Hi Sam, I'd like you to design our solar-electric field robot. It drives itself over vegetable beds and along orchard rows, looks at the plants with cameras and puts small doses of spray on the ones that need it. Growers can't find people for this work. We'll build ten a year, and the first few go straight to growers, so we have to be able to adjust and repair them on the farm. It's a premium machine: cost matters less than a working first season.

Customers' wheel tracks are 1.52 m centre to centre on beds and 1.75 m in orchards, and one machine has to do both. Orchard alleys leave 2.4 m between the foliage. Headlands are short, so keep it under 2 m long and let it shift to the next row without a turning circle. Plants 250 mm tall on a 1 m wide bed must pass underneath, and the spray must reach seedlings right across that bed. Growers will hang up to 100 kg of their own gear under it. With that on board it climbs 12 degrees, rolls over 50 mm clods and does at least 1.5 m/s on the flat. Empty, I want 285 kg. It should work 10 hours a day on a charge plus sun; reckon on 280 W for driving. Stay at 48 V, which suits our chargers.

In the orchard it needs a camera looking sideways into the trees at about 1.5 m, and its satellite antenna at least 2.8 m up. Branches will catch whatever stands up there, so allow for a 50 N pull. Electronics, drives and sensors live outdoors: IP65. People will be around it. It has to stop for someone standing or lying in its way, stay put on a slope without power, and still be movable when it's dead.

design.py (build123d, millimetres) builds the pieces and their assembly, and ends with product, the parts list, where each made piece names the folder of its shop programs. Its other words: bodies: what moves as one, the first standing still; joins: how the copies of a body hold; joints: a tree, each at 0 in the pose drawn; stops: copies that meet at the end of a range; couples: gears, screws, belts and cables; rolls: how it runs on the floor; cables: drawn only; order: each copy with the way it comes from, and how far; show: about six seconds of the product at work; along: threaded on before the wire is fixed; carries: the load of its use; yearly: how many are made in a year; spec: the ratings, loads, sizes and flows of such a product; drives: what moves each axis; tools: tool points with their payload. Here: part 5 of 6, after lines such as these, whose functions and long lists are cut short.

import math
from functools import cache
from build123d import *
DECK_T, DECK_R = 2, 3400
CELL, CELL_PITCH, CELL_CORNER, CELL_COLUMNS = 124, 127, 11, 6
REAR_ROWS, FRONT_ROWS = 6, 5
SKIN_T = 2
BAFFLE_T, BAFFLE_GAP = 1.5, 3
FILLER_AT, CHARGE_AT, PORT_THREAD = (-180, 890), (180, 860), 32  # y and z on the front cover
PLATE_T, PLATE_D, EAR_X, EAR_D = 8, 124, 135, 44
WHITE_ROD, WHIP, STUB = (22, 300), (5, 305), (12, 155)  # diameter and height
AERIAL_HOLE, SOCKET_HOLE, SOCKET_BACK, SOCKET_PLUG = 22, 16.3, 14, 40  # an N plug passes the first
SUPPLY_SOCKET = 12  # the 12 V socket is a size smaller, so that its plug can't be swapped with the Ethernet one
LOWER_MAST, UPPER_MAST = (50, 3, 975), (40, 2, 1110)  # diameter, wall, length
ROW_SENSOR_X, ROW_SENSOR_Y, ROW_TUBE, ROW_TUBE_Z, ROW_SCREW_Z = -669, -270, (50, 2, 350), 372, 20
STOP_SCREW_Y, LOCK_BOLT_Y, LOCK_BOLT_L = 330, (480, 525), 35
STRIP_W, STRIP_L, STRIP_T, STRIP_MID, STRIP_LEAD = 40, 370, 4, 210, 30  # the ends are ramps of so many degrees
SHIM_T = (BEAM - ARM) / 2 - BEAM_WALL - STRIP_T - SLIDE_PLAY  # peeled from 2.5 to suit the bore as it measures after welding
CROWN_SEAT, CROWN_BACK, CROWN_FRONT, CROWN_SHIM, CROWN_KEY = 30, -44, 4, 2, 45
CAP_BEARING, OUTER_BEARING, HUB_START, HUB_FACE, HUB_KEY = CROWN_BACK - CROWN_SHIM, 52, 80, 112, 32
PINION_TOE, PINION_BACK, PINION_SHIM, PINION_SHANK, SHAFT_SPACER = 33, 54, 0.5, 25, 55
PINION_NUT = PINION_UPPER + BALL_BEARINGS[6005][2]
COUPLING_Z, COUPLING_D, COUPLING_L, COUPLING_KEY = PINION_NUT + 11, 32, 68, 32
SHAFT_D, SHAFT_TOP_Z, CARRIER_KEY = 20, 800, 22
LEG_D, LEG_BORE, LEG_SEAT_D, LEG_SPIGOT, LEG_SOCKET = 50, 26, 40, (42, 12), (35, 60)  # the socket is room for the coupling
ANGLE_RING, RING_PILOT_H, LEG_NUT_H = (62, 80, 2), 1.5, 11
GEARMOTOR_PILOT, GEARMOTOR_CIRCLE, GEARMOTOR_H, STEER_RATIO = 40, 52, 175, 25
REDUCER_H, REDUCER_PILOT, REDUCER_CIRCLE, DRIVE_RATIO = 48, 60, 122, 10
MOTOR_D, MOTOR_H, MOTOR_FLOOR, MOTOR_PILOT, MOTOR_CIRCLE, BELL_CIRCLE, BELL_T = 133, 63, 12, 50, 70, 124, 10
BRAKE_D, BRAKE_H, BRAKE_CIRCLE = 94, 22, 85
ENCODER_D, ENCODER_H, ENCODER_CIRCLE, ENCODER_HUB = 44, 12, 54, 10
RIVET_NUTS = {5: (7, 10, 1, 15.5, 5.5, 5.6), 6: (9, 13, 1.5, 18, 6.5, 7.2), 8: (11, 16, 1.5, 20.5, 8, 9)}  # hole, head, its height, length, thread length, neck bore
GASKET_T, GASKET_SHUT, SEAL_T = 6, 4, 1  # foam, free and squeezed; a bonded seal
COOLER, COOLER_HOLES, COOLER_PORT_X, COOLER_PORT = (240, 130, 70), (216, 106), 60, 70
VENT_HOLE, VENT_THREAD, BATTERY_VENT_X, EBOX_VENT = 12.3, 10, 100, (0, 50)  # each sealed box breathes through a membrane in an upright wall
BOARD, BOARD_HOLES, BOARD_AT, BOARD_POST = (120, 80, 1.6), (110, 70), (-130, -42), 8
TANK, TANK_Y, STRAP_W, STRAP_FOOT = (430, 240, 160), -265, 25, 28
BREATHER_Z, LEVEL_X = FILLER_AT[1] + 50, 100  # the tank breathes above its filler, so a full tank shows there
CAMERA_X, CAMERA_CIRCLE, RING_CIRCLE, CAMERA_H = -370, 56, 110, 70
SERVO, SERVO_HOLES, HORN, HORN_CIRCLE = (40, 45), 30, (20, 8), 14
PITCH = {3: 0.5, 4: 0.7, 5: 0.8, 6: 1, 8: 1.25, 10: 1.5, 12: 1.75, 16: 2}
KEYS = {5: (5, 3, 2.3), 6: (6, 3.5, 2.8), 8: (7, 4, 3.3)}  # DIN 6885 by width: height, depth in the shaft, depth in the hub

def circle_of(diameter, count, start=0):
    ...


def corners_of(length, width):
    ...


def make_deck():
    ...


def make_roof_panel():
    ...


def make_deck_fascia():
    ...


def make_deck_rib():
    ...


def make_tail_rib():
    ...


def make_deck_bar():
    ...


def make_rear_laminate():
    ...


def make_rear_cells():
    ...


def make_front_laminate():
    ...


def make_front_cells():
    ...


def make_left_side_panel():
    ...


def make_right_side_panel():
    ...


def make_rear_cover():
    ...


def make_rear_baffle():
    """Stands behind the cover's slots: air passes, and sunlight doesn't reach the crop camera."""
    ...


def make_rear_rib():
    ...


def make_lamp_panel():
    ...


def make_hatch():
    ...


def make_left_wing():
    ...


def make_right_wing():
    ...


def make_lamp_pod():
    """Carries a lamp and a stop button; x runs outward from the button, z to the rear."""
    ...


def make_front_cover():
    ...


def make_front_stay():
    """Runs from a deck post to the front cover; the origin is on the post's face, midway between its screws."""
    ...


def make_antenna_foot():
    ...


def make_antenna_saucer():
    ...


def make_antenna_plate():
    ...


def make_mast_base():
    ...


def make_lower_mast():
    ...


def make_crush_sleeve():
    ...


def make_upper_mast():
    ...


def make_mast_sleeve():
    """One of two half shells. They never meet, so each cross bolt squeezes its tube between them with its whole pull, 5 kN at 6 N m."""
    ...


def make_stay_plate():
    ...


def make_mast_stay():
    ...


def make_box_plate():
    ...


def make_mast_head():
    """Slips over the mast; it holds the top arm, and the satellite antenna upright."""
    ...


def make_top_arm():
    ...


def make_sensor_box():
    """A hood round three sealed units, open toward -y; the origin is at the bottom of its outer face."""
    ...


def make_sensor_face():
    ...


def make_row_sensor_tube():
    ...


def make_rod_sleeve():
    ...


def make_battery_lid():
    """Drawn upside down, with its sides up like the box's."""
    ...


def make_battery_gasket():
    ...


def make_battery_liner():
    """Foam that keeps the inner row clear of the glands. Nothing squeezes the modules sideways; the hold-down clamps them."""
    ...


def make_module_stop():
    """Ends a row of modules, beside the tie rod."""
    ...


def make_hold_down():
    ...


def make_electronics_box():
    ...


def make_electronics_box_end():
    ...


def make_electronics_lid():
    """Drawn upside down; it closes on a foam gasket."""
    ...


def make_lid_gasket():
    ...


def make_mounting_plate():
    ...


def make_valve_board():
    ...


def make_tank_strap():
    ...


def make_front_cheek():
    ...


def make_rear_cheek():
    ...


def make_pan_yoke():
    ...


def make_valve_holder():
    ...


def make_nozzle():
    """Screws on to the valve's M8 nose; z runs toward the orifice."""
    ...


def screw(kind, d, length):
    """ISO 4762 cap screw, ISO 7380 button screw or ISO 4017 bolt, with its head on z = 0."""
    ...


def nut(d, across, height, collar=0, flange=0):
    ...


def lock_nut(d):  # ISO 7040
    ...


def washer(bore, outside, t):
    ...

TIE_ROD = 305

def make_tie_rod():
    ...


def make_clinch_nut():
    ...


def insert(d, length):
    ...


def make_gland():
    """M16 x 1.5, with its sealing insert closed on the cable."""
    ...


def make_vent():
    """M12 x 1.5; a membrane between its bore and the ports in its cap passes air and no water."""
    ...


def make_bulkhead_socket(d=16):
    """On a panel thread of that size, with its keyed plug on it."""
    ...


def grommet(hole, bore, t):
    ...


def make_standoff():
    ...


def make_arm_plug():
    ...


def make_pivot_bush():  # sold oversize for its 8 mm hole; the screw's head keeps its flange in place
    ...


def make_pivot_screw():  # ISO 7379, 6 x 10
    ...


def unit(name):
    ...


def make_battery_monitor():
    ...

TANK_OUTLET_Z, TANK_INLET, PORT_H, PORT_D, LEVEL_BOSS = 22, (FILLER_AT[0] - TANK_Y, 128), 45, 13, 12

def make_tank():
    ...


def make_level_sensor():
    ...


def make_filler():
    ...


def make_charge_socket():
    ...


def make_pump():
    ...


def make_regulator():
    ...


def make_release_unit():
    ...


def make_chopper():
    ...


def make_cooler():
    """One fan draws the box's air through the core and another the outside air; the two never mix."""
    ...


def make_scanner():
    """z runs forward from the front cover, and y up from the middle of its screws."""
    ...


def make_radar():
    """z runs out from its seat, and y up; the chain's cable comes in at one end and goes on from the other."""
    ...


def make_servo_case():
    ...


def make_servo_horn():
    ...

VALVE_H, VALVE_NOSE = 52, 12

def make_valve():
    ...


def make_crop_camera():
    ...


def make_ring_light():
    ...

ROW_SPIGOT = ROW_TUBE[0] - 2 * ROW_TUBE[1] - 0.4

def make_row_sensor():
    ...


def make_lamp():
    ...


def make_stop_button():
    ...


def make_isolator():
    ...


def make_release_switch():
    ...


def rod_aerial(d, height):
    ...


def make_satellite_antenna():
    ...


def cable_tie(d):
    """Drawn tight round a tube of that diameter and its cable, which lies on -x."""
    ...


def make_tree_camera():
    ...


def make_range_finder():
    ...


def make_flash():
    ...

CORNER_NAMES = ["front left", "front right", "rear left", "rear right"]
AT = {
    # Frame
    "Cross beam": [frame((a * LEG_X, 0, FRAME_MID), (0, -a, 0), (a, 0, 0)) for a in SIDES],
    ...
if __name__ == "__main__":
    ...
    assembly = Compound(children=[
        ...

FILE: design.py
        *[place * make_battery_liner() for place in AT["Battery liner"]],  # Battery liner
        *[place * make_module_stop() for place in AT["Module stop"]],  # Module stop
        *[place * make_hold_down() for place in AT["Hold down"]],  # Hold down
        *[place * make_battery_monitor() for place in AT["Battery monitor"]],  # Battery monitor
        *[place * screw("ISO4762", 4, 8) for place in AT["Monitor screw"]],  # Monitor screw
        *[place * make_rod_sleeve() for place in AT["Rod sleeve"]],  # Rod sleeve
        *[place * make_tie_rod() for place in AT["Tie rod"]],  # Tie rod
        *[place * washer(8.4, 24, 2) for place in AT["Rod washer"]],  # Rod washer
        *[place * lock_nut(8) for place in AT["Lower rod nut"]],  # Lower rod nut
        *[place * washer(8.7, 14, SEAL_T) for place in AT["Lower rod seal"]],  # Lower rod seal
        *[place * nut(8, 13, 6.8) for place in AT["Battery box nut"]],  # Battery box nut
        *[place * lock_nut(8) for place in AT["Hold down nut"]],  # Hold down nut
        *[place * nut(8, 13, 6.8) for place in AT["Lid seat nut"]],  # Lid seat nut
        *[place * make_battery_gasket() for place in AT["Battery gasket"]],  # Battery gasket
        *[place * make_battery_lid() for place in AT["Battery lid"]],  # Battery lid
        *[place * washer(8.7, 14, SEAL_T) for place in AT["Upper rod seal"]],  # Upper rod seal
        *[place * lock_nut(8) for place in AT["Battery lid nut"]],  # Battery lid nut
        *[place * make_gland() for place in AT["Battery gland"]],  # Battery gland
        *[place * nut(16, 19, 2.8) for place in AT["Battery gland nut"]],  # Battery gland nut
        *[place * make_vent() for place in AT["Battery vent"]],  # Battery vent
        *[place * nut(12, 15, 2.8) for place in AT["Battery vent nut"]],  # Battery vent nut
        *[place * make_electronics_box() for place in AT["Electronics box"]],  # Electronics box
        *[place * make_electronics_box_end() for place in AT["Electronics box end"]],  # Electronics box end
        *[place * make_mounting_plate() for place in AT["Mounting plate"]],  # Mounting plate
        *[place * washer(6.7, 11, SEAL_T) for place in AT["Box seal"]],  # Box seal
        *[place * screw("ISO4762", 6, 30) for place in AT["Box screw"]],  # Box screw
        *[place * unit("Contactor") for place in AT["Contactor"]],  # Contactor
        *[place * unit("Fuse block") for place in AT["Fuse block"]],  # Fuse block
        *[place * unit("Solar charger") for place in AT["Solar charger"]],  # Solar charger
        *[place * unit("Converter 24") for place in AT["Converter 24"]],  # Converter 24
        *[place * unit("Converter 12") for place in AT["Converter 12"]],  # Converter 12
        *[place * unit("Safety relay") for place in AT["Safety relay"]],  # Safety relay
        *[place * unit("Charge contactor") for place in AT["Charge contactor"]],  # Charge contactor
        *[place * unit("Branch fuses") for place in AT["Branch fuses"]],  # Branch fuses
        *[place * unit("Satellite receiver") for place in AT["Satellite receiver"]],  # Satellite receiver
        *[place * unit("Radio") for place in AT["Radio"]],  # Radio
        *[place * unit("Vision computer") for place in AT["Vision computer"]],  # Vision computer
        *[place * unit("Navigation computer") for place in AT["Navigation computer"]],  # Navigation computer
        *[place * screw("ISO4762", 4, 8) for place in AT["Unit screw"]],  # Unit screw
        *[place * make_standoff() for place in AT["Board post"]],  # Board post
        *[place * make_valve_board() for place in AT["Valve board"]],  # Valve board
        *[place * screw("ISO4762", 3, 6) for place in AT["Board screw"]],  # Board screw
        *[place * make_gland() for place in AT["Box gland"]],  # Box gland
        *[place * nut(16, 19, 2.8) for place in AT["Box gland nut"]],  # Box gland nut
        *[place * make_vent() for place in AT["Box vent"]],  # Box vent
        *[place * nut(12, 15, 2.8) for place in AT["Box vent nut"]],  # Box vent nut
        *[place * make_clinch_nut() for place in AT["Box clinch nut"]],  # Box clinch nut
        *[place * make_lid_gasket() for place in AT["Lid gasket"]],  # Lid gasket
        *[place * make_electronics_lid() for place in AT["Electronics lid"]],  # Electronics lid
        *[place * screw("ISO7380", 5, 10) for place in AT["Box lid screw"]],  # Box lid screw
        *[place * make_cooler() for place in AT["Cooler"]],  # Cooler
        *[place * screw("ISO7380", 5, 10) for place in AT["Cooler screw"]],  # Cooler screw
        *[place * make_tank() for place in AT["Tank"]],  # Tank
        *[place * make_level_sensor() for place in AT["Level sensor"]],  # Level sensor
        *[place * make_tank_strap() for place in AT["Tank strap"]],  # Tank strap
        *[place * screw("ISO7380", 6, 25) for place in AT["Strap screw"]],  # Strap screw
        *[place * make_pump() for place in AT["Pump"]],  # Pump
        *[place * make_regulator() for place in AT["Regulator"]],  # Regulator
        *[place * make_chopper() for place in AT["Chopper"]],  # Chopper
        *[place * make_release_unit() for place in AT["Release unit"]],  # Release unit
        *[place * screw("ISO4762", 5, 12) for place in AT["Pump screw"]],  # Pump screw
        *[place * screw("ISO4762", 5, 12) for place in AT["Floor unit screw"]],  # Floor unit screw
        *[place * make_clinch_nut() for place in AT["Floor clinch nut"]],  # Floor clinch nut
        *[place * make_crop_camera() for place in AT["Crop camera"]],  # Crop camera
        *[place * screw("ISO7380", 4, 16) for place in AT["Camera screw"]],  # Camera screw
        *[place * make_ring_light() for place in AT["Ring light"]],  # Ring light
        *[place * screw("ISO7380", 4, 16) for place in AT["Ring light screw"]],  # Ring light screw
        *[place * make_front_cheek() for place in AT["Front cheek"]],  # Front cheek
        *[place * make_rear_cheek() for place in AT["Rear cheek"]],  # Rear cheek
        *[place * screw("ISO4762", 6, 30) for place in AT["Hanger screw"]],  # Hanger screw
        *[place * make_servo_case() for place in AT["Pan servo case"]],  # Pan servo case
        *[place * make_servo_horn() for place in AT["Pan servo horn"]],  # Pan servo horn
        *[place * screw("ISO7380", 3, 10) for place in AT["Pan servo screw"]],  # Pan servo screw
        *[place * make_pan_yoke() for place in AT["Pan yoke"]],  # Pan yoke
        *[place * screw("ISO7380", 3, 6) for place in AT["Yoke screw"]],  # Yoke screw
        *[place * make_pivot_bush() for place in AT["Pivot bush"]],  # Pivot bush
        *[place * make_pivot_screw() for place in AT["Pivot screw"]],  # Pivot screw
        *[place * lock_nut(5) for place in AT["Pivot nut"]],  # Pivot nut
        *[place * make_servo_case() for place in AT["Tilt servo case"]],  # Tilt servo case
        *[place * make_servo_horn() for place in AT["Tilt servo horn"]],  # Tilt servo horn
        *[place * screw("ISO7380", 3, 8) for place in AT["Tilt servo screw"]],  # Tilt servo screw
        *[place * make_valve_holder() for place in AT["Valve holder"]],  # Valve holder
        *[place * screw("ISO7380", 3, 6) for place in AT["Holder screw"]],  # Holder screw
        *[place * washer(8.7, 14, SEAL_T) for place in AT["Valve seal"]],  # Valve seal
        *[place * make_valve() for place in AT["Spray valve"]],  # Spray valve
        *[place * make_nozzle() for place in AT["Nozzle"]],  # Nozzle
        *[place * make_rear_rib() for place in AT["Rear rib"]],  # Rear rib
        *[place * screw("ISO4762", 6, 25) for place in AT["Rib screw"]],  # Rib screw
        *[place * make_rear_baffle() for place in AT["Rear baffle"]],  # Rear baffle
        *[place * make_clinch_nut() for place in AT["Baffle clinch nut"]],  # Baffle clinch nut
        *[place * washer(5.3, 10, BAFFLE_GAP) for place in AT["Cover spacer"]],  # Cover spacer
        *[place * make_rear_cover() for place in AT["Rear cover"]],  # Rear cover
        *[place * screw("ISO7380", 5, 12) for place in AT["Cover screw"]],  # Cover screw
        *[place * make_lamp_panel() for place in AT["Lamp panel"]],  # Lamp panel
        *[place * make_clinch_nut() for place in AT["Panel clinch nut"]],  # Panel clinch nut
        *[place * make_hatch() for place in AT["Hatch"]],  # Hatch
        *[place * screw("ISO7380", 5, 10) for place in AT["Hatch screw"]],  # Hatch screw
        *[place * make_isolator() for place in AT["Isolator"]],  # Isolator
        *[place * nut(22, 29, 6) for place in AT["Isolator nut"]],  # Isolator nut
        *[place * make_left_wing() for place in AT["Left wing"]],  # Left wing
        *[place * make_right_wing() for place in AT["Right wing"]],  # Right wing
        *[place * make_clinch_nut() for place in AT["Wing clinch nut"]],  # Wing clinch nut
        *[place * grommet(12, 8, SKIN_T) for place in AT["Wing grommet"]],  # Wing grommet
        *[place * make_lamp_pod() for place in AT["Lamp pod"]],  # Lamp pod
        *[place * screw("ISO7380", 5, 12) for place in AT["Pod screw"]],  # Pod screw
        *[place * make_lamp() for place in AT["Lamp"]],  # Lamp
        *[place * screw("ISO7380", 3, 12) for place in AT["Lamp screw"]],  # Lamp screw
        *[place * nut(3, 5.5, 2.4) for place in AT["Lamp nut"]],  # Lamp nut
        *[place * make_stop_button() for place in AT["Stop button"]],  # Stop button
        *[place * nut(22, 29, 6) for place in AT["Stop button nut"]],  # Stop button nut
        *[place * make_front_stay() for place in AT["Front stay"]],  # Front stay
        *[place * make_clinch_nut() for place in AT["Stay clinch nut"]],  # Stay clinch nut
        *[place * make_front_cover() for place in AT["Front cover"]],  # Front cover
        *[place * screw("ISO7380", 5, 10) for place in AT["Front screw"]],  # Front screw
        *[place * make_clinch_nut() for place in AT["Front clinch nut"]],  # Front clinch nut
        *[place * make_row_sensor_tube() for place in AT["Row sensor tube"]],  # Row sensor tube
        *[place * make_row_sensor() for place in AT["Row sensor"]],  # Row sensor
        *[place * screw("ISO7380", 4, 10) for place in AT["Row sensor screw"]],  # Row sensor screw
        *[place * make_crush_sleeve() for place in AT["Row tube sleeve"]],  # Row tube sleeve
        *[place * screw("ISO4762", 6, 70) for place in AT["Row tube bolt"]],  # Row tube bolt
        *[place * washer(6.4, 18, 1.6) for place in AT["Row tube washer"]],  # Row tube washer
        *[place * lock_nut(6) for place in AT["Row tube nut"]],  # Row tube nut
        *[place * make_filler() for place in AT["Filler"]],  # Filler
        *[place * make_charge_socket() for place in AT["Charge socket"]],  # Charge socket
        *[place * nut(PORT_THREAD, 41, 7) for place in AT["Port nut"]],  # Port nut
        *[place * make_scanner() for place in AT["Scanner"]],  # Scanner
        *[place * screw("ISO4762", 5, 16) for place in AT["Scanner screw"]],  # Scanner screw
        *[place * make_radar() for place in AT["Radar"]],  # Radar
        *[place * screw("ISO4762", 5, 20) for place in AT["Radar screw"]],  # Radar screw
        *[place * make_stop_button() for place in AT["Front stop button"]],  # Front stop button
        *[place * make_release_switch() for place in AT["Release switch"]],  # Release switch
        *[place * nut(22, 29, 6) for place in AT["Front button nut"]],  # Front button nut
        *[place * make_left_side_panel() for place in AT["Left side panel"]],  # Left side panel
        *[place * make_right_side_panel() for place in AT["Right side panel"]],  # Right side panel
        *[place * screw("ISO7380", 5, 20) for place in AT["Side frame screw"]],  # Side frame screw
        *[place * screw("ISO7380", 5, 10) for place in AT["Side screw"]],  # Side screw
        *[place * make_deck() for place in AT["Deck"]],  # Deck
        *[place * make_deck_rib() for place in AT["Deck rib"]],  # Deck rib
        *[place * make_tail_rib() for place in AT["Tail rib"]],  # Tail rib
        *[place * make_deck_bar() for place in AT["Deck bar"]],  # Deck bar
        *[place * make_deck_fascia() for place in AT["Deck fascia"]],  # Deck fascia
        *[place * screw("ISO4762", 8, 25) for place in AT["Deck screw"]],  # Deck screw
        *[place * grommet(AERIAL_HOLE, 6, DECK_T) for place in AT["Deck grommet"]],  # Deck grommet
        *[place * make_bulkhead_socket() for place in AT["Antenna socket"]],  # Antenna socket
        *[place * make_bulkhead_socket() for place in AT["Mast socket"]],  # Mast socket
        *[place * make_bulkhead_socket(SUPPLY_SOCKET) for place in AT["Mast supply socket"]],  # Mast supply socket
        *[place * nut(SUPPLY_SOCKET, 15, 2.8) for place in AT["Supply socket nut"]],  # Supply socket nut
        *[place * make_bulkhead_socket() for place in AT["Roof socket"]],  # Roof socket
        *[place * nut(16, 19, 2.8) for place in AT["Socket nut"]],  # Socket nut
        *[place * make_clinch_nut() for place in AT["Deck clinch nut"]],  # Deck clinch nut
        *[place * make_roof_panel() for place in AT["Roof panel"]],  # Roof panel
        *[place * screw("ISO7380", 5, 10) for place in AT["Roof screw"]],  # Roof screw
        *[place * make_rear_laminate() for place in AT["Rear laminate"]],  # Rear laminate
        *[place * make_rear_cells() for place in AT["Rear cells"]],  # Rear cells
        *[place * make_front_laminate() for place in AT["Front laminate"]],  # Front laminate
        *[place * make_front_cells() for place in AT["Front cells"]],  # Front cells
        *[place * make_antenna_foot() for place in AT["Antenna foot"]],  # Antenna foot
        *[place * make_antenna_saucer() for place in AT["Antenna saucer"]],  # Antenna saucer
        *[place * make_antenna_plate() for place in AT["Antenna plate"]],  # Antenna plate
        *[place * screw("ISO4762", 8, 80) for place in AT["Bracket screw"]],  # Bracket screw
        *[place * screw("ISO4762", 8, 90) for place in AT["Mast screw"]],  # Mast screw
        *[place * rod_aerial(*WHITE_ROD) for place in AT["Data aerial"]],  # Data aerial
        *[place * rod_aerial(*WHIP) for place in AT["Correction aerial"]],  # Correction aerial
        *[place * rod_aerial(*STUB) for place in AT["Stop aerial"]],  # Stop aerial
        *[place * nut(16, 19, 2.8) for place in AT["Aerial nut"]],  # Aerial nut
        *[place * make_mast_base() for place in AT["Mast base"]],  # Mast base
        *[place * make_lower_mast() for place in AT["Lower mast"]],  # Lower mast
        *[place * make_mast_sleeve() for place in AT["Mast sleeve"]],  # Mast sleeve
        *[place * make_upper_mast() for place in AT["Upper mast"]],  # Upper mast
        *[place * make_stay_plate() for place in AT["Stay plate"]],  # Stay plate
        *[place * make_mast_stay() for place in AT["Mast stay"]],  # Mast stay
        *[place * make_box_plate() for place in AT["Box plate"]],  # Box plate
        *[place * make_crush_sleeve() for place in AT["Mast crush sleeve"]],  # Mast crush sleeve
        *[place * screw("ISO4762", 6, 65) for place in AT["Box plate bolt"]],  # Box plate bolt
        *[place * screw("ISO4762", 6, 80) for place in AT["Sleeve bolt"]],  # Sleeve bolt
        *[place * screw("ISO4762", 6, 90) for place in AT["Lug bolt"]],  # Lug bolt
        *[place * screw("ISO4762", 6, 16) for place in AT["Stay bolt"]],  # Stay bolt
        *[place * lock_nut(6) for place in AT["Stay nut"]],  # Stay nut
        *[place * screw("ISO4762", 6, 65) for place in AT["Head bolt"]],  # Head bolt
        *[place * screw("ISO4762", 6, 50) for place in AT["Top arm bolt"]],  # Top arm bolt
        *[place * lock_nut(6) for place in AT["Mast nut"]],  # Mast nut
        *[place * make_mast_head() for place in AT["Mast head"]],  # Mast head
        *[place * make_top_arm() for place in AT["Top arm"]],  # Top arm
        *[place * make_arm_plug() for place in AT["Arm plug"]],  # Arm plug
        *[place * insert(8, 12) for place in AT["Head insert"]],  # Head insert
        *[place * make_satellite_antenna() for place in AT["Satellite antenna"]],  # Satellite antenna
        *[place * cable_tie(LOWER_MAST[0]) for place in AT["Lower mast tie"]],  # Lower mast tie
        *[place * cable_tie(UPPER_MAST[0]) for place in AT["Upper mast tie"]],  # Upper mast tie
        *[place * make_sensor_box() for place in AT["Sensor box"]],  # Sensor box
        *[place * insert(4, 8) for place in AT["Box insert"]],  # Box insert
        *[place * make_gland() for place in AT["Sensor gland"]],  # Sensor gland
        *[place * nut(16, 19, 2.8) for place in AT["Sensor gland nut"]],  # Sensor gland nut
        *[place * make_sensor_face() for place in AT["Sensor face"]],  # Sensor face
        *[place * screw("ISO7380", 4, 10) for place in AT["Face screw"]],  # Face screw
        *[place * make_tree_camera() for place in AT["Tree camera"]],  # Tree camera
        *[place * make_range_finder() for place in AT["Range finder"]],  # Range finder
        *[place * make_flash() for place in AT["Flash"]],  # Flash
        *[place * screw("ISO7380", 4, 10) for place in AT["Sensor screw"]],  # Sensor screw
    ])


# ---- What each piece is

AL, SHEET, STEEL = "aluminium 6061-T6", "aluminium 5052-H32", "structural steel S355"
RED, WHITE, GREY, BLACK = "#d0281c paint", "white paint", "#33363a paint", "black paint"
ANODISED = "black anodised"


def made(folder, material, finish):
    return {"folder": folder, "material": material, "finish": finish}


def bought(name, finish=None, material=None, grams=None, threads=None):
    return {word: value for word, value in {"bought": name, "finish": finish, "material": material, "grams": grams, "threads": threads}.items() if value}


def tapped(d, depth, points=((0, 0),), z=0, way=-1, pitch=None):
    return [{"male": False, "d": d, "pitch": pitch or PITCH[d], "from": [x, y, z], "to": [x, y, z + way * depth]} for x, y in points]


def stud(d, pitch, length, z=0):
    return [{"male": True, "d": d, "pitch": pitch, "from": [0, 0, z], "to": [0, 0, z - length]}]


def parallel_key(width, length):
    return bought(f"parallel key DIN6885 A {width} x {KEYS[width][0]} x {length}, steel C45", "steel", "steel C45")


def blind_nut(d, grams):
    _, _, high, length, threaded, _ = RIVET_NUTS[d]
    return bought(f"blind rivet nut M{d}, flat head, sheet 3-5.5, steel", "zinc steel", "zinc steel", grams, tapped(d, threaded, z=high - length + threaded))


MOTOR = "frameless brushless motor kit 48 V, 115 mm, 4.3 N m, 12 N m peak, with Hall sensors and a 30 A lead"
REDUCER = f"planetary reducer {DRIVE_RATIO}:1, 110 mm, 50 N m, keyed hollow output"
GEARMOTOR = f"brushless servo motor 48 V 200 W, 0.64 N m, with spring-applied brake 1.3 N m, 24 V 6 W, and planetary gearbox {STEER_RATIO}:1"
BRAKE = "flat spring-applied brake 8 N m, 24 V, 5 W held open, bore 14"
ENCODER = "hollow-shaft magnetic encoder 5 V, 4096 steps, bore 8"
ANGLE_ENCODER = "absolute magnetic encoder ring 80 x 62 and reader, 5 V, 18 bit"
TAPER_BEARING = "taper roller bearing 32008, 40 x 68 x 19"
PINION_BEARING = "deep groove ball bearing 6305-2RS, 25 x 62 x 17"
WHEEL = "quad-bike wheel, tubeless tyre 22 x 8-10 on a steel rim 4/156"
REAR_LAMINATE, FRONT_LAMINATE = (f"flexible solar laminate, {rows * CELL_COLUMNS} cells, {rows * 19} W" for rows in (REAR_ROWS, FRONT_ROWS))
AIM_SERVO = "sealed bus servo 24 V with encoder, 1.2 N m, 3 N m peak"
SERVO_CASE = bought(AIM_SERVO, "black plastic", "aluminium case", 120, tapped(3, 8, corners_of(SERVO_HOLES, SERVO_HOLES)))
SERVO_HORN = bought(AIM_SERVO, "aluminium", "aluminium", 12, tapped(3, 6, circle_of(HORN_CIRCLE, 4, 45), HORN[1]))
THIN_NUT = bought("hex lock nut M16x1.5, 19 across flats, 2.8 high", "nickel", "brass", 3, tapped(16, 2.8, z=2.8, pitch=1.5))
SMALL_THIN_NUT = bought("hex lock nut M12x1.5, 15 across flats, 2.8 high", "nickel", "brass", 2, tapped(12, 2.8, z=2.8, pitch=1.5))
VENT = bought("pressure-equalising vent M12x1.5 with PTFE membrane and O-ring, IP68, 4 l/min at 70 mbar", "black plastic", "PA6", 2, stud(12, 1.5, VENT_THREAD))
BUTTON_NUT = bought("fixing nut M22x1.5, 29 across flats", "black plastic", "PA6", 3, tapped(22, 6, z=6, pitch=1.5))
SEAL_M8 = bought("bonded seal M8, 8.7 x 14 x 1, nitrile, 400 bar", "zinc steel", "zinc steel", 0.5)
LARGE_WASHER = bought("large or penny washer ISO7093 M4, 12 x 1, stainless", "stainless steel", "stainless steel 304", 0.8)
AERIAL_STUD = stud(16, 1.5, PLATE_T + 10)
CABLE_TIE = bought("cable tie 7.6 x 250, weatherproof", "black plastic", "PA6", 2) | {"flexible": True}
STOP_BUTTON = bought("emergency stop button 22 mm, 40 mm head, twist release, 2 NC", "red plastic", "PA6", 65, stud(22, 1.5, 13))


def bulkhead(what, d=16, grams=40):
    return bought(f"{what}: bulkhead socket M{d} x 1.5 with its keyed plug, IP67", "nickel", "brass", grams, stud(d, 1.5, SOCKET_BACK))


PIECES = {
    "Cross beam": made("cross_beam", AL, "aluminium"),
    "Lock pad": made("lock_pad", AL, "aluminium"),
    "Rail": made("rail", AL, "aluminium"),
    "Cross member": made("cross_member", AL, "aluminium"),
    "Outrigger": made("outrigger", AL, "aluminium"),
    "Stringer": made("stringer", AL, "aluminium"),
    "Side post": made("side_post", AL, "aluminium"),
    "Post cap": made("post_cap", AL, "aluminium"),
    "Deck post": made("deck_post", AL, "aluminium"),
    "Tow lug": made("tow_lug", AL, "aluminium"),
    "Lifting lug": made("tow_lug", AL, "aluminium"),
    "Row bracket": made("row_bracket", SHEET, "aluminium"),
    "Scanner bracket": made("scanner_bracket", SHEET, "aluminium"),
    "Scanner clinch nut": bought("CLINCH M5"),
    "Camera plate": made("camera_plate", SHEET, "aluminium"),
    "Radar bracket": made("radar_bracket", SHEET, "aluminium"),
    "Radar clinch nut": bought("CLINCH M5"),
    "Track stop screw": bought("ISO4762 M8x30"),
    "Track lock bolt": bought(f"ISO4017 M12x{LOCK_BOLT_L}"),
    "Track jam nut": bought("ISO4035 M12"),
    "Rail rivet nut": blind_nut(6, 4.7),
    "Beam rivet nut": blind_nut(6, 4.7),
    "Radar rivet nut": blind_nut(5, 2.2),
    "Member rivet nut": blind_nut(6, 4.7),
    "Payload rivet nut": blind_nut(8, 7.3),
    "Side rivet nut": blind_nut(5, 2.2),
    "Rib rivet nut": blind_nut(6, 4.7),
    "Deck rivet nut": blind_nut(8, 7.3),
    "Arm": made("arm", AL, ANODISED),
    "Slide shim": bought(f"laminated aluminium shim strip {STRIP_W} x {STRIP_L}, peeled to {SHIM_T:.1f} as drawn", "aluminium", "aluminium", 52),
    "Slide strip": made("slide_strip", "PTFE", "white plastic"),
    "Strip screw": bought("ISO10642 M3x10 A2"),
    "Clamp block": made("clamp_block", AL, ANODISED),
    "Clamp screw": bought("ISO4762 M8x35"),
    "Guide screw": bought("ISO4762 M8x16"),
    "Jack screw": bought("ISO4017 M10x150"),
    "Jack nut": bought("ISO4035 M10"),
    "Bearing housing": made("bearing_housing", AL, ANODISED),
    "Leg seal": bought("rotary shaft seal 50 x 72 x 8, type AS, nbr", "black rubber", "rubber NBR", 28),
    "Lower cup": bought(TAPER_BEARING, "ground steel", "bearing steel 100Cr6", 89),
    "Upper cup": bought(TAPER_BEARING, "ground steel", "bearing steel 100Cr6", 89),
    "Gear case": made("gear_case", AL, ANODISED),
    "Housing screw": bought("ISO4762 M6x16 A2"),
    "Lid dowel": bought("ISO2338 5x16"),
    "Grease nipple": bought("grease nipple DIN 71412 A M6 x 1", "zinc steel", "zinc steel", 2.5, stud(6, 1, 5.5)),
    "Case lid": made("case_lid", AL, ANODISED),
    "Lid screw": bought("ISO4762 M5x20 A2"),
    "Gearmotor case": bought(GEARMOTOR, BLACK, "aluminium and steel", 1700, tapped(5, 12, circle_of(GEARMOTOR_CIRCLE, 4, 45), 0, 1)),
    "Gearmotor rotor": bought(GEARMOTOR, "steel", "steel with magnets", 360),
    "Gearmotor output": bought(GEARMOTOR, "steel", "steel", 370),
    "Gearmotor screw": bought("ISO4762 M5x20 A2"),
    "Steering pinion": made("steering_pinion", "steel C45", "blackened steel"),
    "Pinion key": parallel_key(5, 20),
    "Pinion set screw": bought("ISO4026 M5x6"),
    "Angle reader": bought(ANGLE_ENCODER, "black plastic", "potted plastic case", 25),
    "Reader screw": bought("ISO4762 M3x16 A2"),
    "Reader gland": bought("GLAND M12"),
    "Motor driver": bought("two-channel brushless servo drive 48 V, 2 x 30 A peak, CAN, two-channel safe torque off, IP65", BLACK, "aluminium case", 380),
    "Driver screw": bought("ISO4762 M4x12 A2"),
    "Reducer ring": bought(REDUCER, "steel", "aluminium with a steel ring gear", 950, tapped(5, 12, circle_of(MOTOR_CIRCLE, 4, 45), REDUCER_H)),
    "Reducer sun": bought(REDUCER, "steel", "steel", 50),
    "Reducer carrier": bought(REDUCER, "steel", "steel", 650),
    "Reducer screw": bought("ISO4762 M6x16 A2"),
    "Motor housing": made("motor_housing", AL, ANODISED),
    "Motor screw": bought("ISO4762 M5x16 A2"),
    "Stator": bought(MOTOR, "steel", "laminated silicon steel", 549),
    "Windings": bought(MOTOR, "copper", "copper, potted", 370),
    "Motor gland": bought("GLAND M16"),
    "Rotor shaft": made("rotor_shaft", "steel C45", "blackened steel"),
    "Magnet ring": bought(MOTOR, "nickel", "steel ring with neodymium magnets", 367),
    "Lower rotor bearing inner": bought("BEARING 6003"),
    "Lower rotor bearing outer": bought("BEARING 6003"),
    "Upper rotor bearing inner": bought("BEARING 6003"),
    "Upper rotor bearing outer": bought("BEARING 6003"),
    "Sun key": parallel_key(5, 12),
    "Brake key": parallel_key(5, 12),
    "Rotor spring": bought("wave spring washer for bearing 6202, 34.6 x 29 x 0.4, 60 N", "bright steel", "spring steel", 0.9) | {"flexible": True},  # a 6003 has the same outside
    "Spring shim": bought("shim ring DIN 988 28 x 35 x 0.3", "steel", "spring steel", 0.8),
    "Bell dowel": bought("ISO2338 4x12"),
    "End bell": made("end_bell", AL, ANODISED),
    "Brake body": bought(BRAKE, "zinc steel", "steel with a copper coil", 720, tapped(3, 7, circle_of(ENCODER_CIRCLE, 2, 90), BRAKE_H)),
    "Brake disc": bought(BRAKE, "steel", "friction disc on a steel hub", 75),
    "Brake screw": bought("ISO4762 M4x30 A2"),
    "Encoder body": bought(ENCODER, "black plastic", "plastic case", 20),
    "Encoder disc": bought(ENCODER, "aluminium", "aluminium hub with a magnet disc", 8),
    "Encoder screw": bought("ISO4762 M3x8 A2"),
    "Disc washer": LARGE_WASHER,
    "Disc screw": bought("ISO7380 M4x8 A2"),
    "Brake cover": made("brake_cover", "PA12", "black plastic"),
    "Brake gland": bought("GLAND M12"),
    "Brake gland nut": SMALL_THIN_NUT,
    "Bell screw": bought("ISO4762 M4x20 A2"),
    "Brake cover washer": LARGE_WASHER,
    "Brake cover screw": bought("ISO4762 M4x12 A2"),  # 0.6 N m, which is 8 MPa on the plastic
    "Leg": made("leg", STEEL, RED),
    "Lower cone": bought(TAPER_BEARING, "ground steel", "bearing steel 100Cr6", 181),

    "Upper cone": bought(TAPER_BEARING, "ground steel", "bearing steel 100Cr6", 181),
    "Gear key": parallel_key(8, 20),
    "Steering gear": made("steering_gear", "steel C45", "blackened steel"),
    "Leg nut": bought("bearing lock nut KMK8 with locking insert and set screw, M40 x 1.5", "steel", "steel", 110, tapped(LEG_SEAT_D, LEG_NUT_H, z=LEG_NUT_H, pitch=1.5)),
    "Angle ring": bought(ANGLE_ENCODER, "black plastic", "steel ring with a magnetised face", 25),
    "Leg foot": made("leg_foot", STEEL, RED),
    "Foot screw": bought("ISO4762 M8x20"),
    "Foot dowel": bought("ISO2338 6x16"),
    "Drive shaft": made("drive_shaft", "alloy steel 42CrMo4", "blackened steel"),
    "Lower shaft bearing inner": bought(PINION_BEARING, "ground steel", "bearing steel 100Cr6", 80),
    "Lower shaft bearing outer": bought(PINION_BEARING, "ground steel", "bearing steel 100Cr6", 150),
    "Shaft spacer": made("shaft_spacer", "steel C45", "blackened steel"),
    "Upper shaft bearing inner": bought("BEARING 6005"),
    "Upper shaft bearing outer": bought("BEARING 6005"),
    "Bevel pinion": bought("straight bevel pinion shaft, module 3, 16 teeth, 2:1, shank 25 with M25 x 1.5, keyed end 20, hardened", "steel", "case-hardening steel 16MnCr5", threads=stud(PINION_SHANK, 1.5, COUPLING_Z - PINION_NUT + 1, COUPLING_Z)),
    "Pinion shim": bought("shim ring DIN 988 25 x 35, 0.5 as drawn, chosen for the mesh", "steel", "spring steel", 2),
    "Pinion nut": bought("bearing lock nut KMK5 with locking insert and set screw, M25 x 1.5", "steel", "steel", 35, tapped(PINION_SHANK, 9, z=9, pitch=1.5)),
    "Bevel key": parallel_key(6, COUPLING_KEY),
    "Shaft key": parallel_key(6, COUPLING_KEY),
    "Shaft coupling": made("shaft_coupling", "alloy steel 42CrMo4", "blackened steel"),
    "Coupling set screw": bought("ISO4026 M5x6"),
    "Carrier key": parallel_key(6, CARRIER_KEY),
    "Knuckle": made("knuckle", AL, RED),
    "Knuckle cap": made("knuckle_cap", AL, RED),
    "Cap screw": bought("ISO4762 M5x16 A2"),
    "Oil plug": bought("screw plug DIN 906 M10 x 1, hexagon socket", "zinc steel", "zinc steel", 3.5, stud(10, 1, 8)),
    "Axle seal": bought("rotary shaft seal 30 x 47 x 7, type AS, nbr", "black rubber", "rubber NBR", 13),
    "Axle": made("axle", "alloy steel 42CrMo4", "blackened steel"),
    "Crown wheel": bought("straight bevel gear, module 3, 32 teeth, 2:1, bore 30, hardened", "steel", "case-hardening steel 16MnCr5"),
    "Crown key": parallel_key(8, CROWN_KEY),
    "Crown shim": bought("laminated shim 20 x 38 x 2, peeled to set the backlash", "steel", "steel", 13),
    "Cap bearing inner": bought("BEARING 6204"),
    "Cap bearing outer": bought("BEARING 6204"),
    "Hub bearing inner": bought("BEARING 6205"),
    "Hub bearing outer": bought("BEARING 6205"),
    "Seal sleeve": made("seal_sleeve", "stainless steel 420", "ground steel"),
    "Hub key": parallel_key(8, HUB_KEY),
    "Hub": made("hub", "aluminium 7075-T6", ANODISED),
    "Wheel stud": bought("ISO4017 M10x30"),
    "Hub washer": bought("heavy washer DIN 7349 for M16, 17 x 40 x 6", "zinc steel", "steel", 48),
    "Hub nut": bought("ISO7040 M16"),
    "Rim": bought(WHEEL, BLACK, "pressed steel", 3400),
    "Tyre": bought(WHEEL, "black rubber", "rubber", 5600),
    "Wheel nut": bought("serrated flange nut M10, class 8, zinc plated, DIN 6923", "zinc steel", "steel", 11, tapped(10, 10, z=10)),
    "Floor": made("floor", SHEET, "aluminium"),
    "Floor screw": bought("ISO7380 M6x20 A2"),
    "Floor grommet": bought("snap-in rubber cable bush, 16 mm hole, 2 mm panel", "black rubber", "rubber", 1),
    "Payload socket": bulkhead("payload supply 24 V 4 A"),
    "Payload socket nut": THIN_NUT,
    "Battery box": made("battery_box", SHEET, "aluminium"),
    "Battery box end": made("battery_box_end", SHEET, "aluminium"),
    "Battery module": bought("lithium iron phosphate module 12.8 V 40 Ah with protection, thermistor and carrying strap", "black plastic", "ABS case", 5200),
    "Battery liner": made("battery_liner", "foam", "black rubber"),
    "Module stop": made("module_stop", AL, "aluminium"),
    "Hold down": made("hold_down", SHEET, "aluminium"),
    "Battery monitor": bought("battery manager 51.2 V with 50 A fuse and switch, CAN", "blue paint", "aluminium case", 190),
    "Monitor screw": bought("ISO4762 M4x8 A2"),
    "Rod sleeve": made("rod_sleeve", AL, "aluminium"),
    "Tie rod": bought(f"ROD M8x{TIE_ROD}"),
    "Rod washer": bought("large or penny washer ISO7093 M8, 24 x 2, zinc steel", "zinc steel", "zinc steel", 6),
    "Lower rod nut": bought("ISO7040 M8"),
    "Lower rod seal": SEAL_M8,
    "Battery box nut": bought("ISO4032 M8"),
    "Hold down nut": bought("ISO7040 M8"),
    "Lid seat nut": bought("ISO4032 M8"),
    "Battery gasket": made("battery_gasket", "foam", "black rubber"),
    "Battery lid": made("battery_lid", SHEET, "aluminium"),
    "Upper rod seal": SEAL_M8,
    "Battery lid nut": bought("ISO7040 M8"),
    "Battery gland": bought("GLAND M16"),
    "Battery gland nut": THIN_NUT,
    "Battery vent": VENT,
    "Battery vent nut": SMALL_THIN_NUT,
    "Electronics box": made("electronics_box", SHEET, "aluminium"),
    "Electronics box end": made("electronics_box_end", SHEET, "aluminium"),
    "Mounting plate": made("mounting_plate", SHEET, "aluminium"),
    "Box seal": bought("bonded seal M6, 6.7 x 11 x 1, nitrile, 400 bar", "zinc steel", "zinc steel", 0.3),
    "Box screw": bought("ISO4762 M6x30 A2"),
    "Contactor": bought("drive contactor 48 V 150 A with precharge, 24 V coil", "black plastic", "aluminium case", 400),
    "Fuse block": bought("fuse block 58 V: 100 A main fuse, 50 A, 5 x 30 A, 3 x 15 A", "black plastic", "aluminium case", 420),
    "Solar charger": bought("power-tracking boost charger, two solar inputs to 50 V, 48 V 10 A out", "blue paint", "aluminium case", 450),
    "Converter 24": bought("isolated converter 48 V to 24 V 15 A", "aluminium", "aluminium case", 400),
    "Converter 12": bought("isolated converter 48 V to 12 V 15 A", "aluminium", "aluminium case", 330),
    "Safety relay": bought("two-channel safety relay 24 V with radio stop receiver, inputs for scanner, radars and charging pilot, and delayed contacts", "yellow plastic", "aluminium case", 260),
    "Charge contactor": bought("two-pole DC contactor 60 V 80 A, 24 V coil", "black plastic", "aluminium case", 280),
    "Branch fuses": bought("current-limiting electronic fuses: 24 V 6, 4 and 1 A, and 4 A behind a force-guided relay; 12 V 6, 3, 2, 1 and 1 A", "black plastic", "aluminium case", 260),
    "Satellite receiver": bought("RTK satellite receiver with inertial unit and correction modem, 12 V 4 W", BLACK, "aluminium case", 280),
    "Radio": bought("wireless router and Ethernet switch, 12 V 8 W", BLACK, "aluminium case", 310),
    "Vision computer": bought("fanless vision computer with graphics processor, 12 V 45 W", BLACK, "aluminium case", 1300),
    "Navigation computer": bought("fanless navigation computer with CAN ports, 12 V 20 W", BLACK, "aluminium case", 950),
    "Unit screw": bought("ISO4762 M4x8 A2"),
    "Board post": bought("male-female hexagon standoff M3 x 8 + 4, 5.5 across flats, brass", "brass", "brass", 2, stud(3, 0.5, 4) + tapped(3, 6, z=BOARD_POST)),
    "Valve board": made("valve_board", "FR4", "green plastic"),
    "Board screw": bought("ISO4762 M3x6 A2"),
    "Box gland": bought("GLAND M16"),
    "Box gland nut": THIN_NUT,
    "Box vent": VENT,
    "Box vent nut": SMALL_THIN_NUT,
    "Box clinch nut": bought("CLINCH M5"),
    "Lid gasket": made("lid_gasket", "foam", "black rubber"),
    "Electronics lid": made("electronics_lid", SHEET, "aluminium"),
    "Box lid screw": bought("ISO7380 M5x10 A2"),
    "Cooler": bought("air-to-air enclosure heat exchanger 12 W/K with two fans 24 V 12 W and its gasket, IP65", "aluminium", "aluminium case", 1400, tapped(5, 10, corners_of(*COOLER_HOLES), 0, 1)),
    "Cooler screw": bought("ISO7380 M5x10 A2"),
    "Tank": bought("spray tank 15 l with sealed cap, breather, sensor boss, filling tail, strainer and 8 mm push-in outlet", "white plastic", "HDPE", 1350, tapped(20, LEVEL_BOSS, [(LEVEL_X, 0)], TANK[2] + LEVEL_BOSS, pitch=1.5)),
    "Level sensor": bought("capacitive tank level probe 12 V 0.3 W, M20 x 1.5, IP67", "black plastic", "PP", 60, stud(20, 1.5, LEVEL_BOSS)),
    "Tank strap": made("tank_strap", SHEET, "aluminium"),
    "Strap screw": bought("ISO7380 M6x25 A2"),
    "Pump": bought("diaphragm pump 24 V 40 W, 4 bar, with pressure switch, 8 mm push-in ports", "black plastic", "PP head, steel motor", 950),
    "Regulator": bought("pressure regulator 2 to 4 bar with accumulator, push-in ports 8 and 6 mm", "black plastic", "PP", 380),
    "Chopper": bought("brake chopper with resistor, 59 V, 200 W, 1.5 kW for 5 s, IP65", "aluminium", "aluminium case", 700),
    "Release unit": bought("brake release unit 24 V 2 A for two groups of four brakes, with standby cell 2 Ah and its protection and thermistor, IP65", "yellow plastic", "ABS case", 650),
    "Pump screw": bought("ISO4762 M5x12 A2"),
    "Floor unit screw": bought("ISO4762 M5x12 A2"),
    "Floor clinch nut": bought("CLINCH M5"),
    "Crop camera": bought("colour and near-infrared camera with lens and strobe output, Ethernet with power, 8 W, IP65", BLACK, "aluminium case", 420, tapped(4, 10, circle_of(CAMERA_CIRCLE, 4, 45), 0, 1)),
    "Camera screw": bought("ISO7380 M4x16 A2"),
    "Ring light": bought("LED ring strobe 24 V 20 W with trigger input, IP65", BLACK, "aluminium case", 300, tapped(4, 10, circle_of(RING_CIRCLE, 4, 45))),
    "Ring light screw": bought("ISO7380 M4x16 A2"),
    "Front cheek": made("front_cheek", SHEET, ANODISED),
    "Rear cheek": made("rear_cheek", SHEET, ANODISED),
    "Hanger screw": bought("ISO4762 M6x30 A2"),
    "Pan servo case": SERVO_CASE,
    "Pan servo horn": SERVO_HORN,
    "Pan servo screw": bought("ISO7380 M3x10 A2"),
    "Pan yoke": made("pan_yoke", SHEET, ANODISED),
    "Yoke screw": bought("ISO7380 M3x6 A2"),
    "Pivot bush": bought("flanged plain bush 6 x 8 x 6, flange 12, plastic", "grey plastic", "acetal (POM)", 0.3),
    "Pivot screw": bought("ISO 7379 socket shoulder screw, 6 mm by 10 mm", "blackened steel", "steel", 6, stud(5, 0.8, 9.5, -10)),
    "Pivot nut": bought("ISO7040 M5 stainless"),
    "Tilt servo case": SERVO_CASE,
    "Tilt servo horn": SERVO_HORN,
    "Tilt servo screw": bought("ISO7380 M3x8 A2"),
    "Valve holder": made("valve_holder", SHEET, ANODISED),
    "Holder screw": bought("ISO7380 M3x6 A2"),
    "Valve seal": bought("bonded seal M8, 8.7 x 14 x 1, stainless with FKM lip, 400 bar", "stainless steel", "stainless steel 316", 0.5),
    "Spray valve": bought("fast solenoid dosing valve 24 V 6 W, 6 bar, 6 mm push-in inlet, M8 outlet", "stainless steel", "stainless steel 316", 60, stud(8, 1.25, VALVE_NOSE)),
    "Nozzle": made("nozzle", "stainless steel 303", "stainless steel"),
    "Rear rib": made("rear_rib", SHEET, WHITE),
    "Rib screw": bought("ISO4762 M6x25 A2"),
    "Rear baffle": made("rear_baffle", SHEET, WHITE),
    "Baffle clinch nut": bought("CLINCH M5"),
    "Cover spacer": bought("round spacer M5 x 3, bore 5.3, outside 10, nylon", "white plastic", "PA6", 0.2),
    "Rear cover": made("rear_cover", SHEET, GREY),
    "Cover screw": bought("ISO7380 M5x12 A2"),
    "Lamp panel": made("lamp_panel", SHEET, GREY),
    "Panel clinch nut": bought("CLINCH M5"),
    "Hatch": made("hatch", SHEET, GREY),
    "Hatch screw": bought("ISO7380 M5x10 A2"),
    "Isolator": bought("battery isolator switch 58 V 150 A, 22 mm", "black plastic", "PA6", 110, stud(22, 1.5, 13)),
    "Isolator nut": BUTTON_NUT,
    "Left wing": made("left_wing", SHEET, RED),
    "Right wing": made("right_wing", SHEET, RED),
    "Wing clinch nut": bought("CLINCH M5"),
    "Wing grommet": bought("snap-in rubber cable bush, 12 mm hole, 2 mm panel", "black rubber", "rubber", 0.6),
    "Lamp pod": made("lamp_pod", "PA12", "black plastic"),
    "Pod screw": bought("ISO7380 M5x12 A2"),
    "Lamp": bought("sealed LED tail lamp 24 V 2 W", "#d81e14 plastic", "PC", 45),
    "Lamp screw": bought("ISO7380 M3x12 A2"),
    "Lamp nut": bought("ISO4032 M3 stainless"),
    "Stop button": STOP_BUTTON,
    "Stop button nut": BUTTON_NUT,
    "Front stay": made("front_stay", SHEET, "aluminium"),
    "Stay clinch nut": bought("CLINCH M5"),
    "Front cover": made("front_cover", SHEET, GREY),
    "Front screw": bought("ISO7380 M5x10 A2"),
    "Front clinch nut": bought("CLINCH M5"),
    "Row sensor tube": made("row_sensor_tube", AL, ANODISED),
    "Row sensor": bought("laser row sensor 12 V 3 W, Ethernet, IP65", "black plastic", "aluminium case", 170, [{"male": False, "d": 4, "pitch": PITCH[4], "from": [ROW_SPIGOT / 2, 0, ROW_SCREW_Z], "to": [ROW_SPIGOT / 2 - 10, 0, ROW_SCREW_Z]}]),
    "Row sensor screw": bought("ISO7380 M4x10 A2"),
    "Row tube sleeve": made("crush_sleeve", AL, "aluminium"),
    "Row tube bolt": bought("ISO4762 M6x70 A2"),
    "Row tube washer": bought("large or penny washer ISO7093 M6, 18 x 1.6, zinc steel", "zinc steel", "zinc steel", 2.8),
    "Row tube nut": bought("ISO7040 M6 stainless"),
    "Filler": bought("water filler with cap, M32 panel thread, 16 mm hose tail", "black plastic", "PP", 45, stud(PORT_THREAD, 1.5, 14)),
    "Charge socket": bought("charging socket 58 V 50 A, two poles, pilot contacts that make last and break first, plug switch and cap, M32 panel thread, IP67", "black plastic", "PA6", 90, stud(PORT_THREAD, 1.5, 14)),
    "Port nut": bought("fixing nut M32x1.5, 41 across flats", "black plastic", "PA6", 7, tapped(PORT_THREAD, 7, z=7, pitch=1.5)),
    "Scanner": bought("outdoor safety laser scanner 24 V 4 W, 4 m field, two safe outputs, IP65", "yellow plastic", "aluminium case", 800),
    "Scanner screw": bought("ISO4762 M5x16 A2"),
    "Radar": bought("safety radar for persons 24 V 2 W, field 100 x 40 degrees to 4 m, chained safe bus, IP67", "black plastic", "PBT case", 250),
    "Radar screw": bought("ISO4762 M5x20 A2"),
    "Front stop button": STOP_BUTTON,
    "Release switch": bought("three-position key switch 22 mm, 24 V, 2 NO and 1 NC, IP65", "black plastic", "PA6", 60, stud(22, 1.5, 13)),
    "Front button nut": BUTTON_NUT,
    "Left side panel": made("left_side_panel", SHEET, RED),
    "Right side panel": made("right_side_panel", SHEET, RED),
    "Side frame screw": bought("ISO7380 M5x20 A2"),
    "Side screw": bought("ISO7380 M5x10 A2"),
    "Deck": made("deck", SHEET, RED),
    "Deck rib": made("deck_rib", SHEET, RED),
    "Tail rib": made("tail_rib", SHEET, RED),
    "Deck bar": made("deck_bar", AL, RED),
    "Deck fascia": made("deck_fascia", SHEET, "#c4c7cb paint"),
    "Deck screw": bought("ISO4762 M8x25"),
    "Deck grommet": bought("slit snap-in rubber cable bush, 22 mm hole, 2 mm panel", "black rubber", "rubber", 2.5),
    "Antenna socket": bulkhead("coaxial, 50 ohm"),
    "Mast socket": bulkhead("Ethernet, eight poles, X-coded"),
    "Mast supply socket": bulkhead("two poles, 12 V 4 A", SUPPLY_SOCKET, 25),
    "Supply socket nut": SMALL_THIN_NUT,
    "Roof socket": bulkhead("two poles, 63 V 12 A"),
    "Socket nut": THIN_NUT,
    "Deck clinch nut": bought("CLINCH M5"),
    "Roof panel": made("roof_panel", SHEET, "aluminium"),
    "Roof screw": bought("ISO7380 M5x10 A2"),
    "Rear laminate": bought(REAR_LAMINATE, "white plastic", "PET laminate", 1500),
    "Rear cells": bought(REAR_LAMINATE, "#283a66 plastic", "silicon", 260),
    "Front laminate": bought(FRONT_LAMINATE, "white plastic", "PET laminate", 1260),
    "Front cells": bought(FRONT_LAMINATE, "#283a66 plastic", "silicon", 215),
    "Antenna foot": made("antenna_foot", AL, RED),
    "Antenna saucer": made("antenna_saucer", "PA12", "black plastic"),
    "Antenna plate": made("antenna_plate", SHEET, ANODISED),
    "Bracket screw": bought("ISO4762 M8x80"),
    "Mast screw": bought("ISO4762 M8x90"),
    "Data aerial": bought("2.4 GHz rod aerial on an N bulkhead", "white plastic", "glass fibre", 130, AERIAL_STUD),
    "Correction aerial": bought("UHF whip aerial on an N bulkhead", "black rubber", "steel in rubber", 70, AERIAL_STUD),
    "Stop aerial": bought("900 MHz stub aerial on an N bulkhead", "black plastic", "ABS", 60, AERIAL_STUD),
    "Aerial nut": THIN_NUT,
    "Mast base": made("mast_base", AL, ANODISED),
    "Lower mast": made("lower_mast", AL, ANODISED),
    "Mast sleeve": made("mast_sleeve", AL, ANODISED),
    "Upper mast": made("upper_mast", AL, ANODISED),
    "Stay plate": made("stay_plate", SHEET, ANODISED),
    "Mast stay": made("mast_stay", SHEET, ANODISED),
    "Box plate": made("box_plate", SHEET, ANODISED),
    "Mast crush sleeve": made("crush_sleeve", AL, "aluminium"),
    "Box plate bolt": bought("ISO4762 M6x65 A2"),
    "Sleeve bolt": bought("ISO4762 M6x80 A2"),
    "Lug bolt": bought("ISO4762 M6x90 A2"),
    "Stay bolt": bought("ISO4762 M6x16 A2"),
    "Stay nut": bought("ISO7040 M6 stainless"),
    "Head bolt": bought("ISO4762 M6x65 A2"),
    "Top arm bolt": bought("ISO4762 M6x50 A2"),
    "Mast nut": bought("ISO7040 M6 stainless"),
    "Mast head": made("mast_head", "PA12", "black plastic"),
    "Top arm": made("top_arm", AL, ANODISED),
    "Arm plug": bought("tube end plug for round tube 30 x 2", "black plastic", "LDPE", 4),
    "Head insert": bought("INSERT M8x12"),
    "Satellite antenna": bought("satellite antenna in a domed radome, M8 stud", "white plastic", "ASA", 190, stud(8, 1.25, 10)),
    "Lower mast tie": CABLE_TIE,
    "Upper mast tie": CABLE_TIE,
    "Sensor box": made("sensor_box", "PA12", "white plastic"),
    "Box insert": bought("INSERT M4x8"),
    "Sensor gland": bought("GLAND M16"),
    "Sensor gland nut": THIN_NUT,
    "Sensor face": made("sensor_face", SHEET, WHITE),
    "Face screw": bought("ISO7380 M4x10 A2"),
    "Tree camera": bought("colour camera with lens, strobe output and serial port, Ethernet with power, 6 W, IP67", "black plastic", "aluminium case", 380, tapped(4, 9, [(0, -36), (0, 36)])),
    "Range finder": bought("laser range finder 12 V 2 W, IP67", "black plastic", "PC", 110, tapped(4, 9, [(0, -36), (0, 36)])),
    "Flash": bought("LED strobe 12 V 15 W with trigger input and looped supply, IP67", "clear", "aluminium case", 220, tapped(4, 9, [(0, -42), (0, 42)])),
    "Sensor screw": bought("ISO7380 M4x10 A2"),
}


# ---- What moves as one, and what holds it together

ALL, FIRST, SECOND = (0, 1), (0, 2), (1, 2)  # which share of the copies, and of how many


def copies(name, share=ALL):
    """The copies of a piece with their places: all of them, or those of one side or corner."""
    named = [(f"{name}-{k + 1}", place) for k, place in enumerate(AT[name])]
    size = len(named) // share[1]
    return named[share[0] * size:(share[0] + 1) * size]


def names(*pieces, share=ALL):
    return [copy for name in pieces for copy, _ in copies(name, share)]


def rings(side, *bearings):
    return [f"{name} bearing {side}" for name in bearings]


CORNER_BODIES = {
    "arm": ["Arm", "Slide shim", "Slide strip", "Strip screw", "Clamp block", "Clamp screw", "Guide screw"],
    "jack": ["Jack screw", "Jack nut"],
    "case": ["Bearing housing", "Leg seal", "Lower cup", "Upper cup", "Gear case", "Housing screw", "Lid dowel", "Case lid", "Lid screw", "Gearmotor case", "Gearmotor screw", "Angle reader", "Reader screw",
             "Motor driver", "Driver screw", "Reducer ring", "Reducer screw", "Motor housing", "Motor screw", "Stator", "Windings", "Motor gland", *rings("outer", "Lower rotor", "Upper rotor"), "End bell",
             "Brake body", "Brake screw", "Encoder body", "Encoder screw", "Brake cover", "Brake gland", "Brake gland nut", "Bell screw", "Reader gland", "Grease nipple",
             "Rotor spring", "Spring shim", "Bell dowel", "Brake cover washer", "Brake cover screw"],
    "leg": ["Leg", "Lower cone", "Upper cone", "Gear key", "Steering gear", "Leg nut", "Angle ring", "Leg foot", "Foot screw", "Foot dowel", "Knuckle", "Knuckle cap", "Cap screw", "Oil plug", "Axle seal",
            *rings("outer", "Lower shaft", "Upper shaft", "Cap", "Hub")],
    "wheel": ["Axle", "Crown wheel", "Crown key", "Crown shim", *rings("inner", "Cap", "Hub"), "Seal sleeve", "Hub key", "Hub", "Wheel stud", "Hub washer", "Hub nut", "Rim", "Tyre", "Wheel nut"],
    "shaft": ["Drive shaft", *rings("inner", "Lower shaft", "Upper shaft"), "Shaft spacer", "Bevel pinion", "Pinion shim", "Pinion nut", "Bevel key", "Shaft key", "Shaft coupling", "Coupling set screw",
              "Carrier key", "Reducer carrier"],
    "rotor": ["Rotor shaft", "Magnet ring", *rings("inner", "Lower rotor", "Upper rotor"), "Sun key", "Brake key", "Reducer sun", "Brake disc", "Encoder disc", "Disc washer", "Disc screw"],
    "pinion": ["Gearmotor output", "Steering pinion", "Pinion key", "Pinion set screw"],
    "steering rotor": ["Gearmotor rotor"],
}
BODIES = {
    "frame": names("Cross beam"),
    **{f"{corner} {body}": names(*pieces, share=(k, 4)) for k, corner in enumerate(CORNER_NAMES) for body, pieces in CORNER_BODIES.items()},
    "yoke": names("Pan servo horn", "Pan yoke", "Yoke screw", "Pivot screw", "Pivot nut", "Tilt servo case", "Tilt servo screw"),
    "nozzle": names("Tilt servo horn", "Valve holder", "Holder screw", "Valve seal", "Spray valve", "Nozzle"),
}


def join(how, name, *hosts):
    """Each copy with the nearest copy of the hosts."""
    return [[copy, min((other for host in hosts for other in copies(host)), key=lambda other: (other[1].position - place.position).length)[0], how] for copy, place in copies(name)]


def join_all(how, name, host):
    return [[copy, other, how] for copy in names(name) for other in names(host)]


# Welds are TIG. Screws without a lock nut are set with thread locker, and those through a box's wall with thread sealant.
# Liquid gasket closes the flanges of gear cases, motors, brake covers and knuckles, and beds the mounting plate in its box; it isn't drawn
# Each knuckle holds 0.15 l of gear oil. The taper bearings, the steering gears and the jack screws are packed with lithium grease.
JOINS = [
    *join_all("weld", "Rail", "Cross beam"), *join_all("weld", "Cross member", "Rail"), *join_all("weld", "Deck bar", "Deck rib"),
    *[pair for name, host in (("Lock pad", "Cross beam"), ("Deck post", "Cross beam"), ("Outrigger", "Rail"), ("Outrigger", "Stringer"), ("Side post", "Stringer"), ("Post cap", "Side post"), ("Arm", "Clamp block"),
                              ("Leg", "Leg foot"), ("Rear rib", "Rear baffle"), ("Rear rib", "Lamp panel"), ("Deck rib", "Deck"), ("Deck bar", "Deck"), ("Deck fascia", "Deck"),
                              ("Lower mast", "Mast base"), ("Tow lug", "Cross beam"), ("Row bracket", "Cross beam"), ("Scanner bracket", "Cross beam"),
                              ("Tail rib", "Deck"), ("Lifting lug", "Rail"), ("Radar bracket", "Cross beam"),
                              ("Battery box end", "Battery box"), ("Module stop", "Battery box end"), ("Electronics box end", "Electronics box")) for pair in join("weld", name, host)],
    *[["Camera plate-1", f"{host}-1", "weld"] for host in ("Cross beam", "Cross member")],
    *[pair for name, host in (("Stator", "Motor housing"), ("Magnet ring", "Rotor shaft"), ("Angle ring", "Steering gear"), ("Lid gasket", "Electronics lid"), ("Battery gasket", "Battery lid"),
                              ("Rear laminate", "Roof panel"), ("Front laminate", "Roof panel"), ("Antenna saucer", "Antenna plate"), ("Battery liner", "Battery box")) for pair in join("glue", name, host)],
    *join("glue", "Rear cells", "Rear laminate"), *join("glue", "Front cells", "Front laminate"),  # the cells come laminated in
    *[pair for name, host in (("Leg seal", "Bearing housing"), ("Lower cup", "Bearing housing"), ("Upper cup", "Bearing housing"), ("Lower cone", "Leg"), ("Lid dowel", "Gear case"), ("Axle seal", "Knuckle"),
                              ("Bell dowel", "Motor housing"), *[(ring, "Leg foot") for ring in rings("outer", "Lower shaft", "Upper shaft")], ("Foot dowel", "Knuckle"), ("Scanner clinch nut", "Scanner bracket"),
                              *[(ring, "Rotor shaft") for ring in rings("inner", "Lower rotor", "Upper rotor")], *[(ring, "Bevel pinion") for ring in rings("inner", "Lower shaft", "Upper shaft")],
                              *[(ring, "Axle") for ring in rings("inner", "Cap", "Hub")], ("Pivot bush", "Rear cheek"), ("Floor clinch nut", "Floor"), ("Box clinch nut", "Electronics box end"), ("Deck clinch nut", "Deck"),
                              ("Baffle clinch nut", "Rear baffle"), ("Panel clinch nut", "Lamp panel"), ("Stay clinch nut", "Front stay"), ("Front clinch nut", "Front cover"),
                              ("Radar clinch nut", "Radar bracket")) for pair in join("press", name, host)],
    *join("press", "Upper cone", "Leg"),  # a light fit, which the leg nut pushes along to set the preload
    *join("press", "Arm plug", "Top arm"),  # it grips by ribs
    *join("press", "Head insert", "Mast head"), *join("press", "Box insert", "Sensor box"),  # knurled, and melted in
    *[pair for name, host in (("Rail rivet nut", "Rail"), ("Member rivet nut", "Cross member"), ("Payload rivet nut", "Cross member"), ("Rib rivet nut", "Deck post"), ("Deck rivet nut", "Deck post"),
                              ("Beam rivet nut", "Cross beam"), ("Radar rivet nut", "Rail")) for pair in join("crimp", name, host)],
    *[[nut, f"{host}-{k // 3 + 1}", "crimp"] for k, (nut, host) in enumerate(zip(names("Side rivet nut"), ["Stringer", "Stringer", "Side post"] * 2))],
    *[[f"{name}-{k + 1}", f"{side} wing-1", how] for k, side in enumerate(("Left", "Right")) for name, how in (("Wing clinch nut", "press"), ("Wing grommet", "snap"))],
    *join("tie", "Lower mast tie", "Lower mast"), *join("tie", "Upper mast tie", "Upper mast"), *join("snap", "Floor grommet", "Floor"), *join("snap", "Deck grommet", "Deck"),
]


# ---- Axes and drives

def xyz(vector):
    return [round(value, 4) + 0 for value in vector]


def joint(name, kind, on, moves, place, **words):
    return {"name": name, "type": kind, "on": on, "moves": moves, "at": xyz(place.position), "axis": xyz(place.z_axis.direction), **words}


# Track and clearance are set with the body jacked up. The arm slides on its PTFE strips with about 120 N, its lock bolts take 6 N m, and their jam nuts keep them there.
# The clearance is set with the jack screw, 1.5 mm a turn, which holds the leg while its clamp is open.
JACK_LEAD = PITCH[10] / 360
JOINTS, STOPS, COUPLES, DRIVES = [], [], [], []
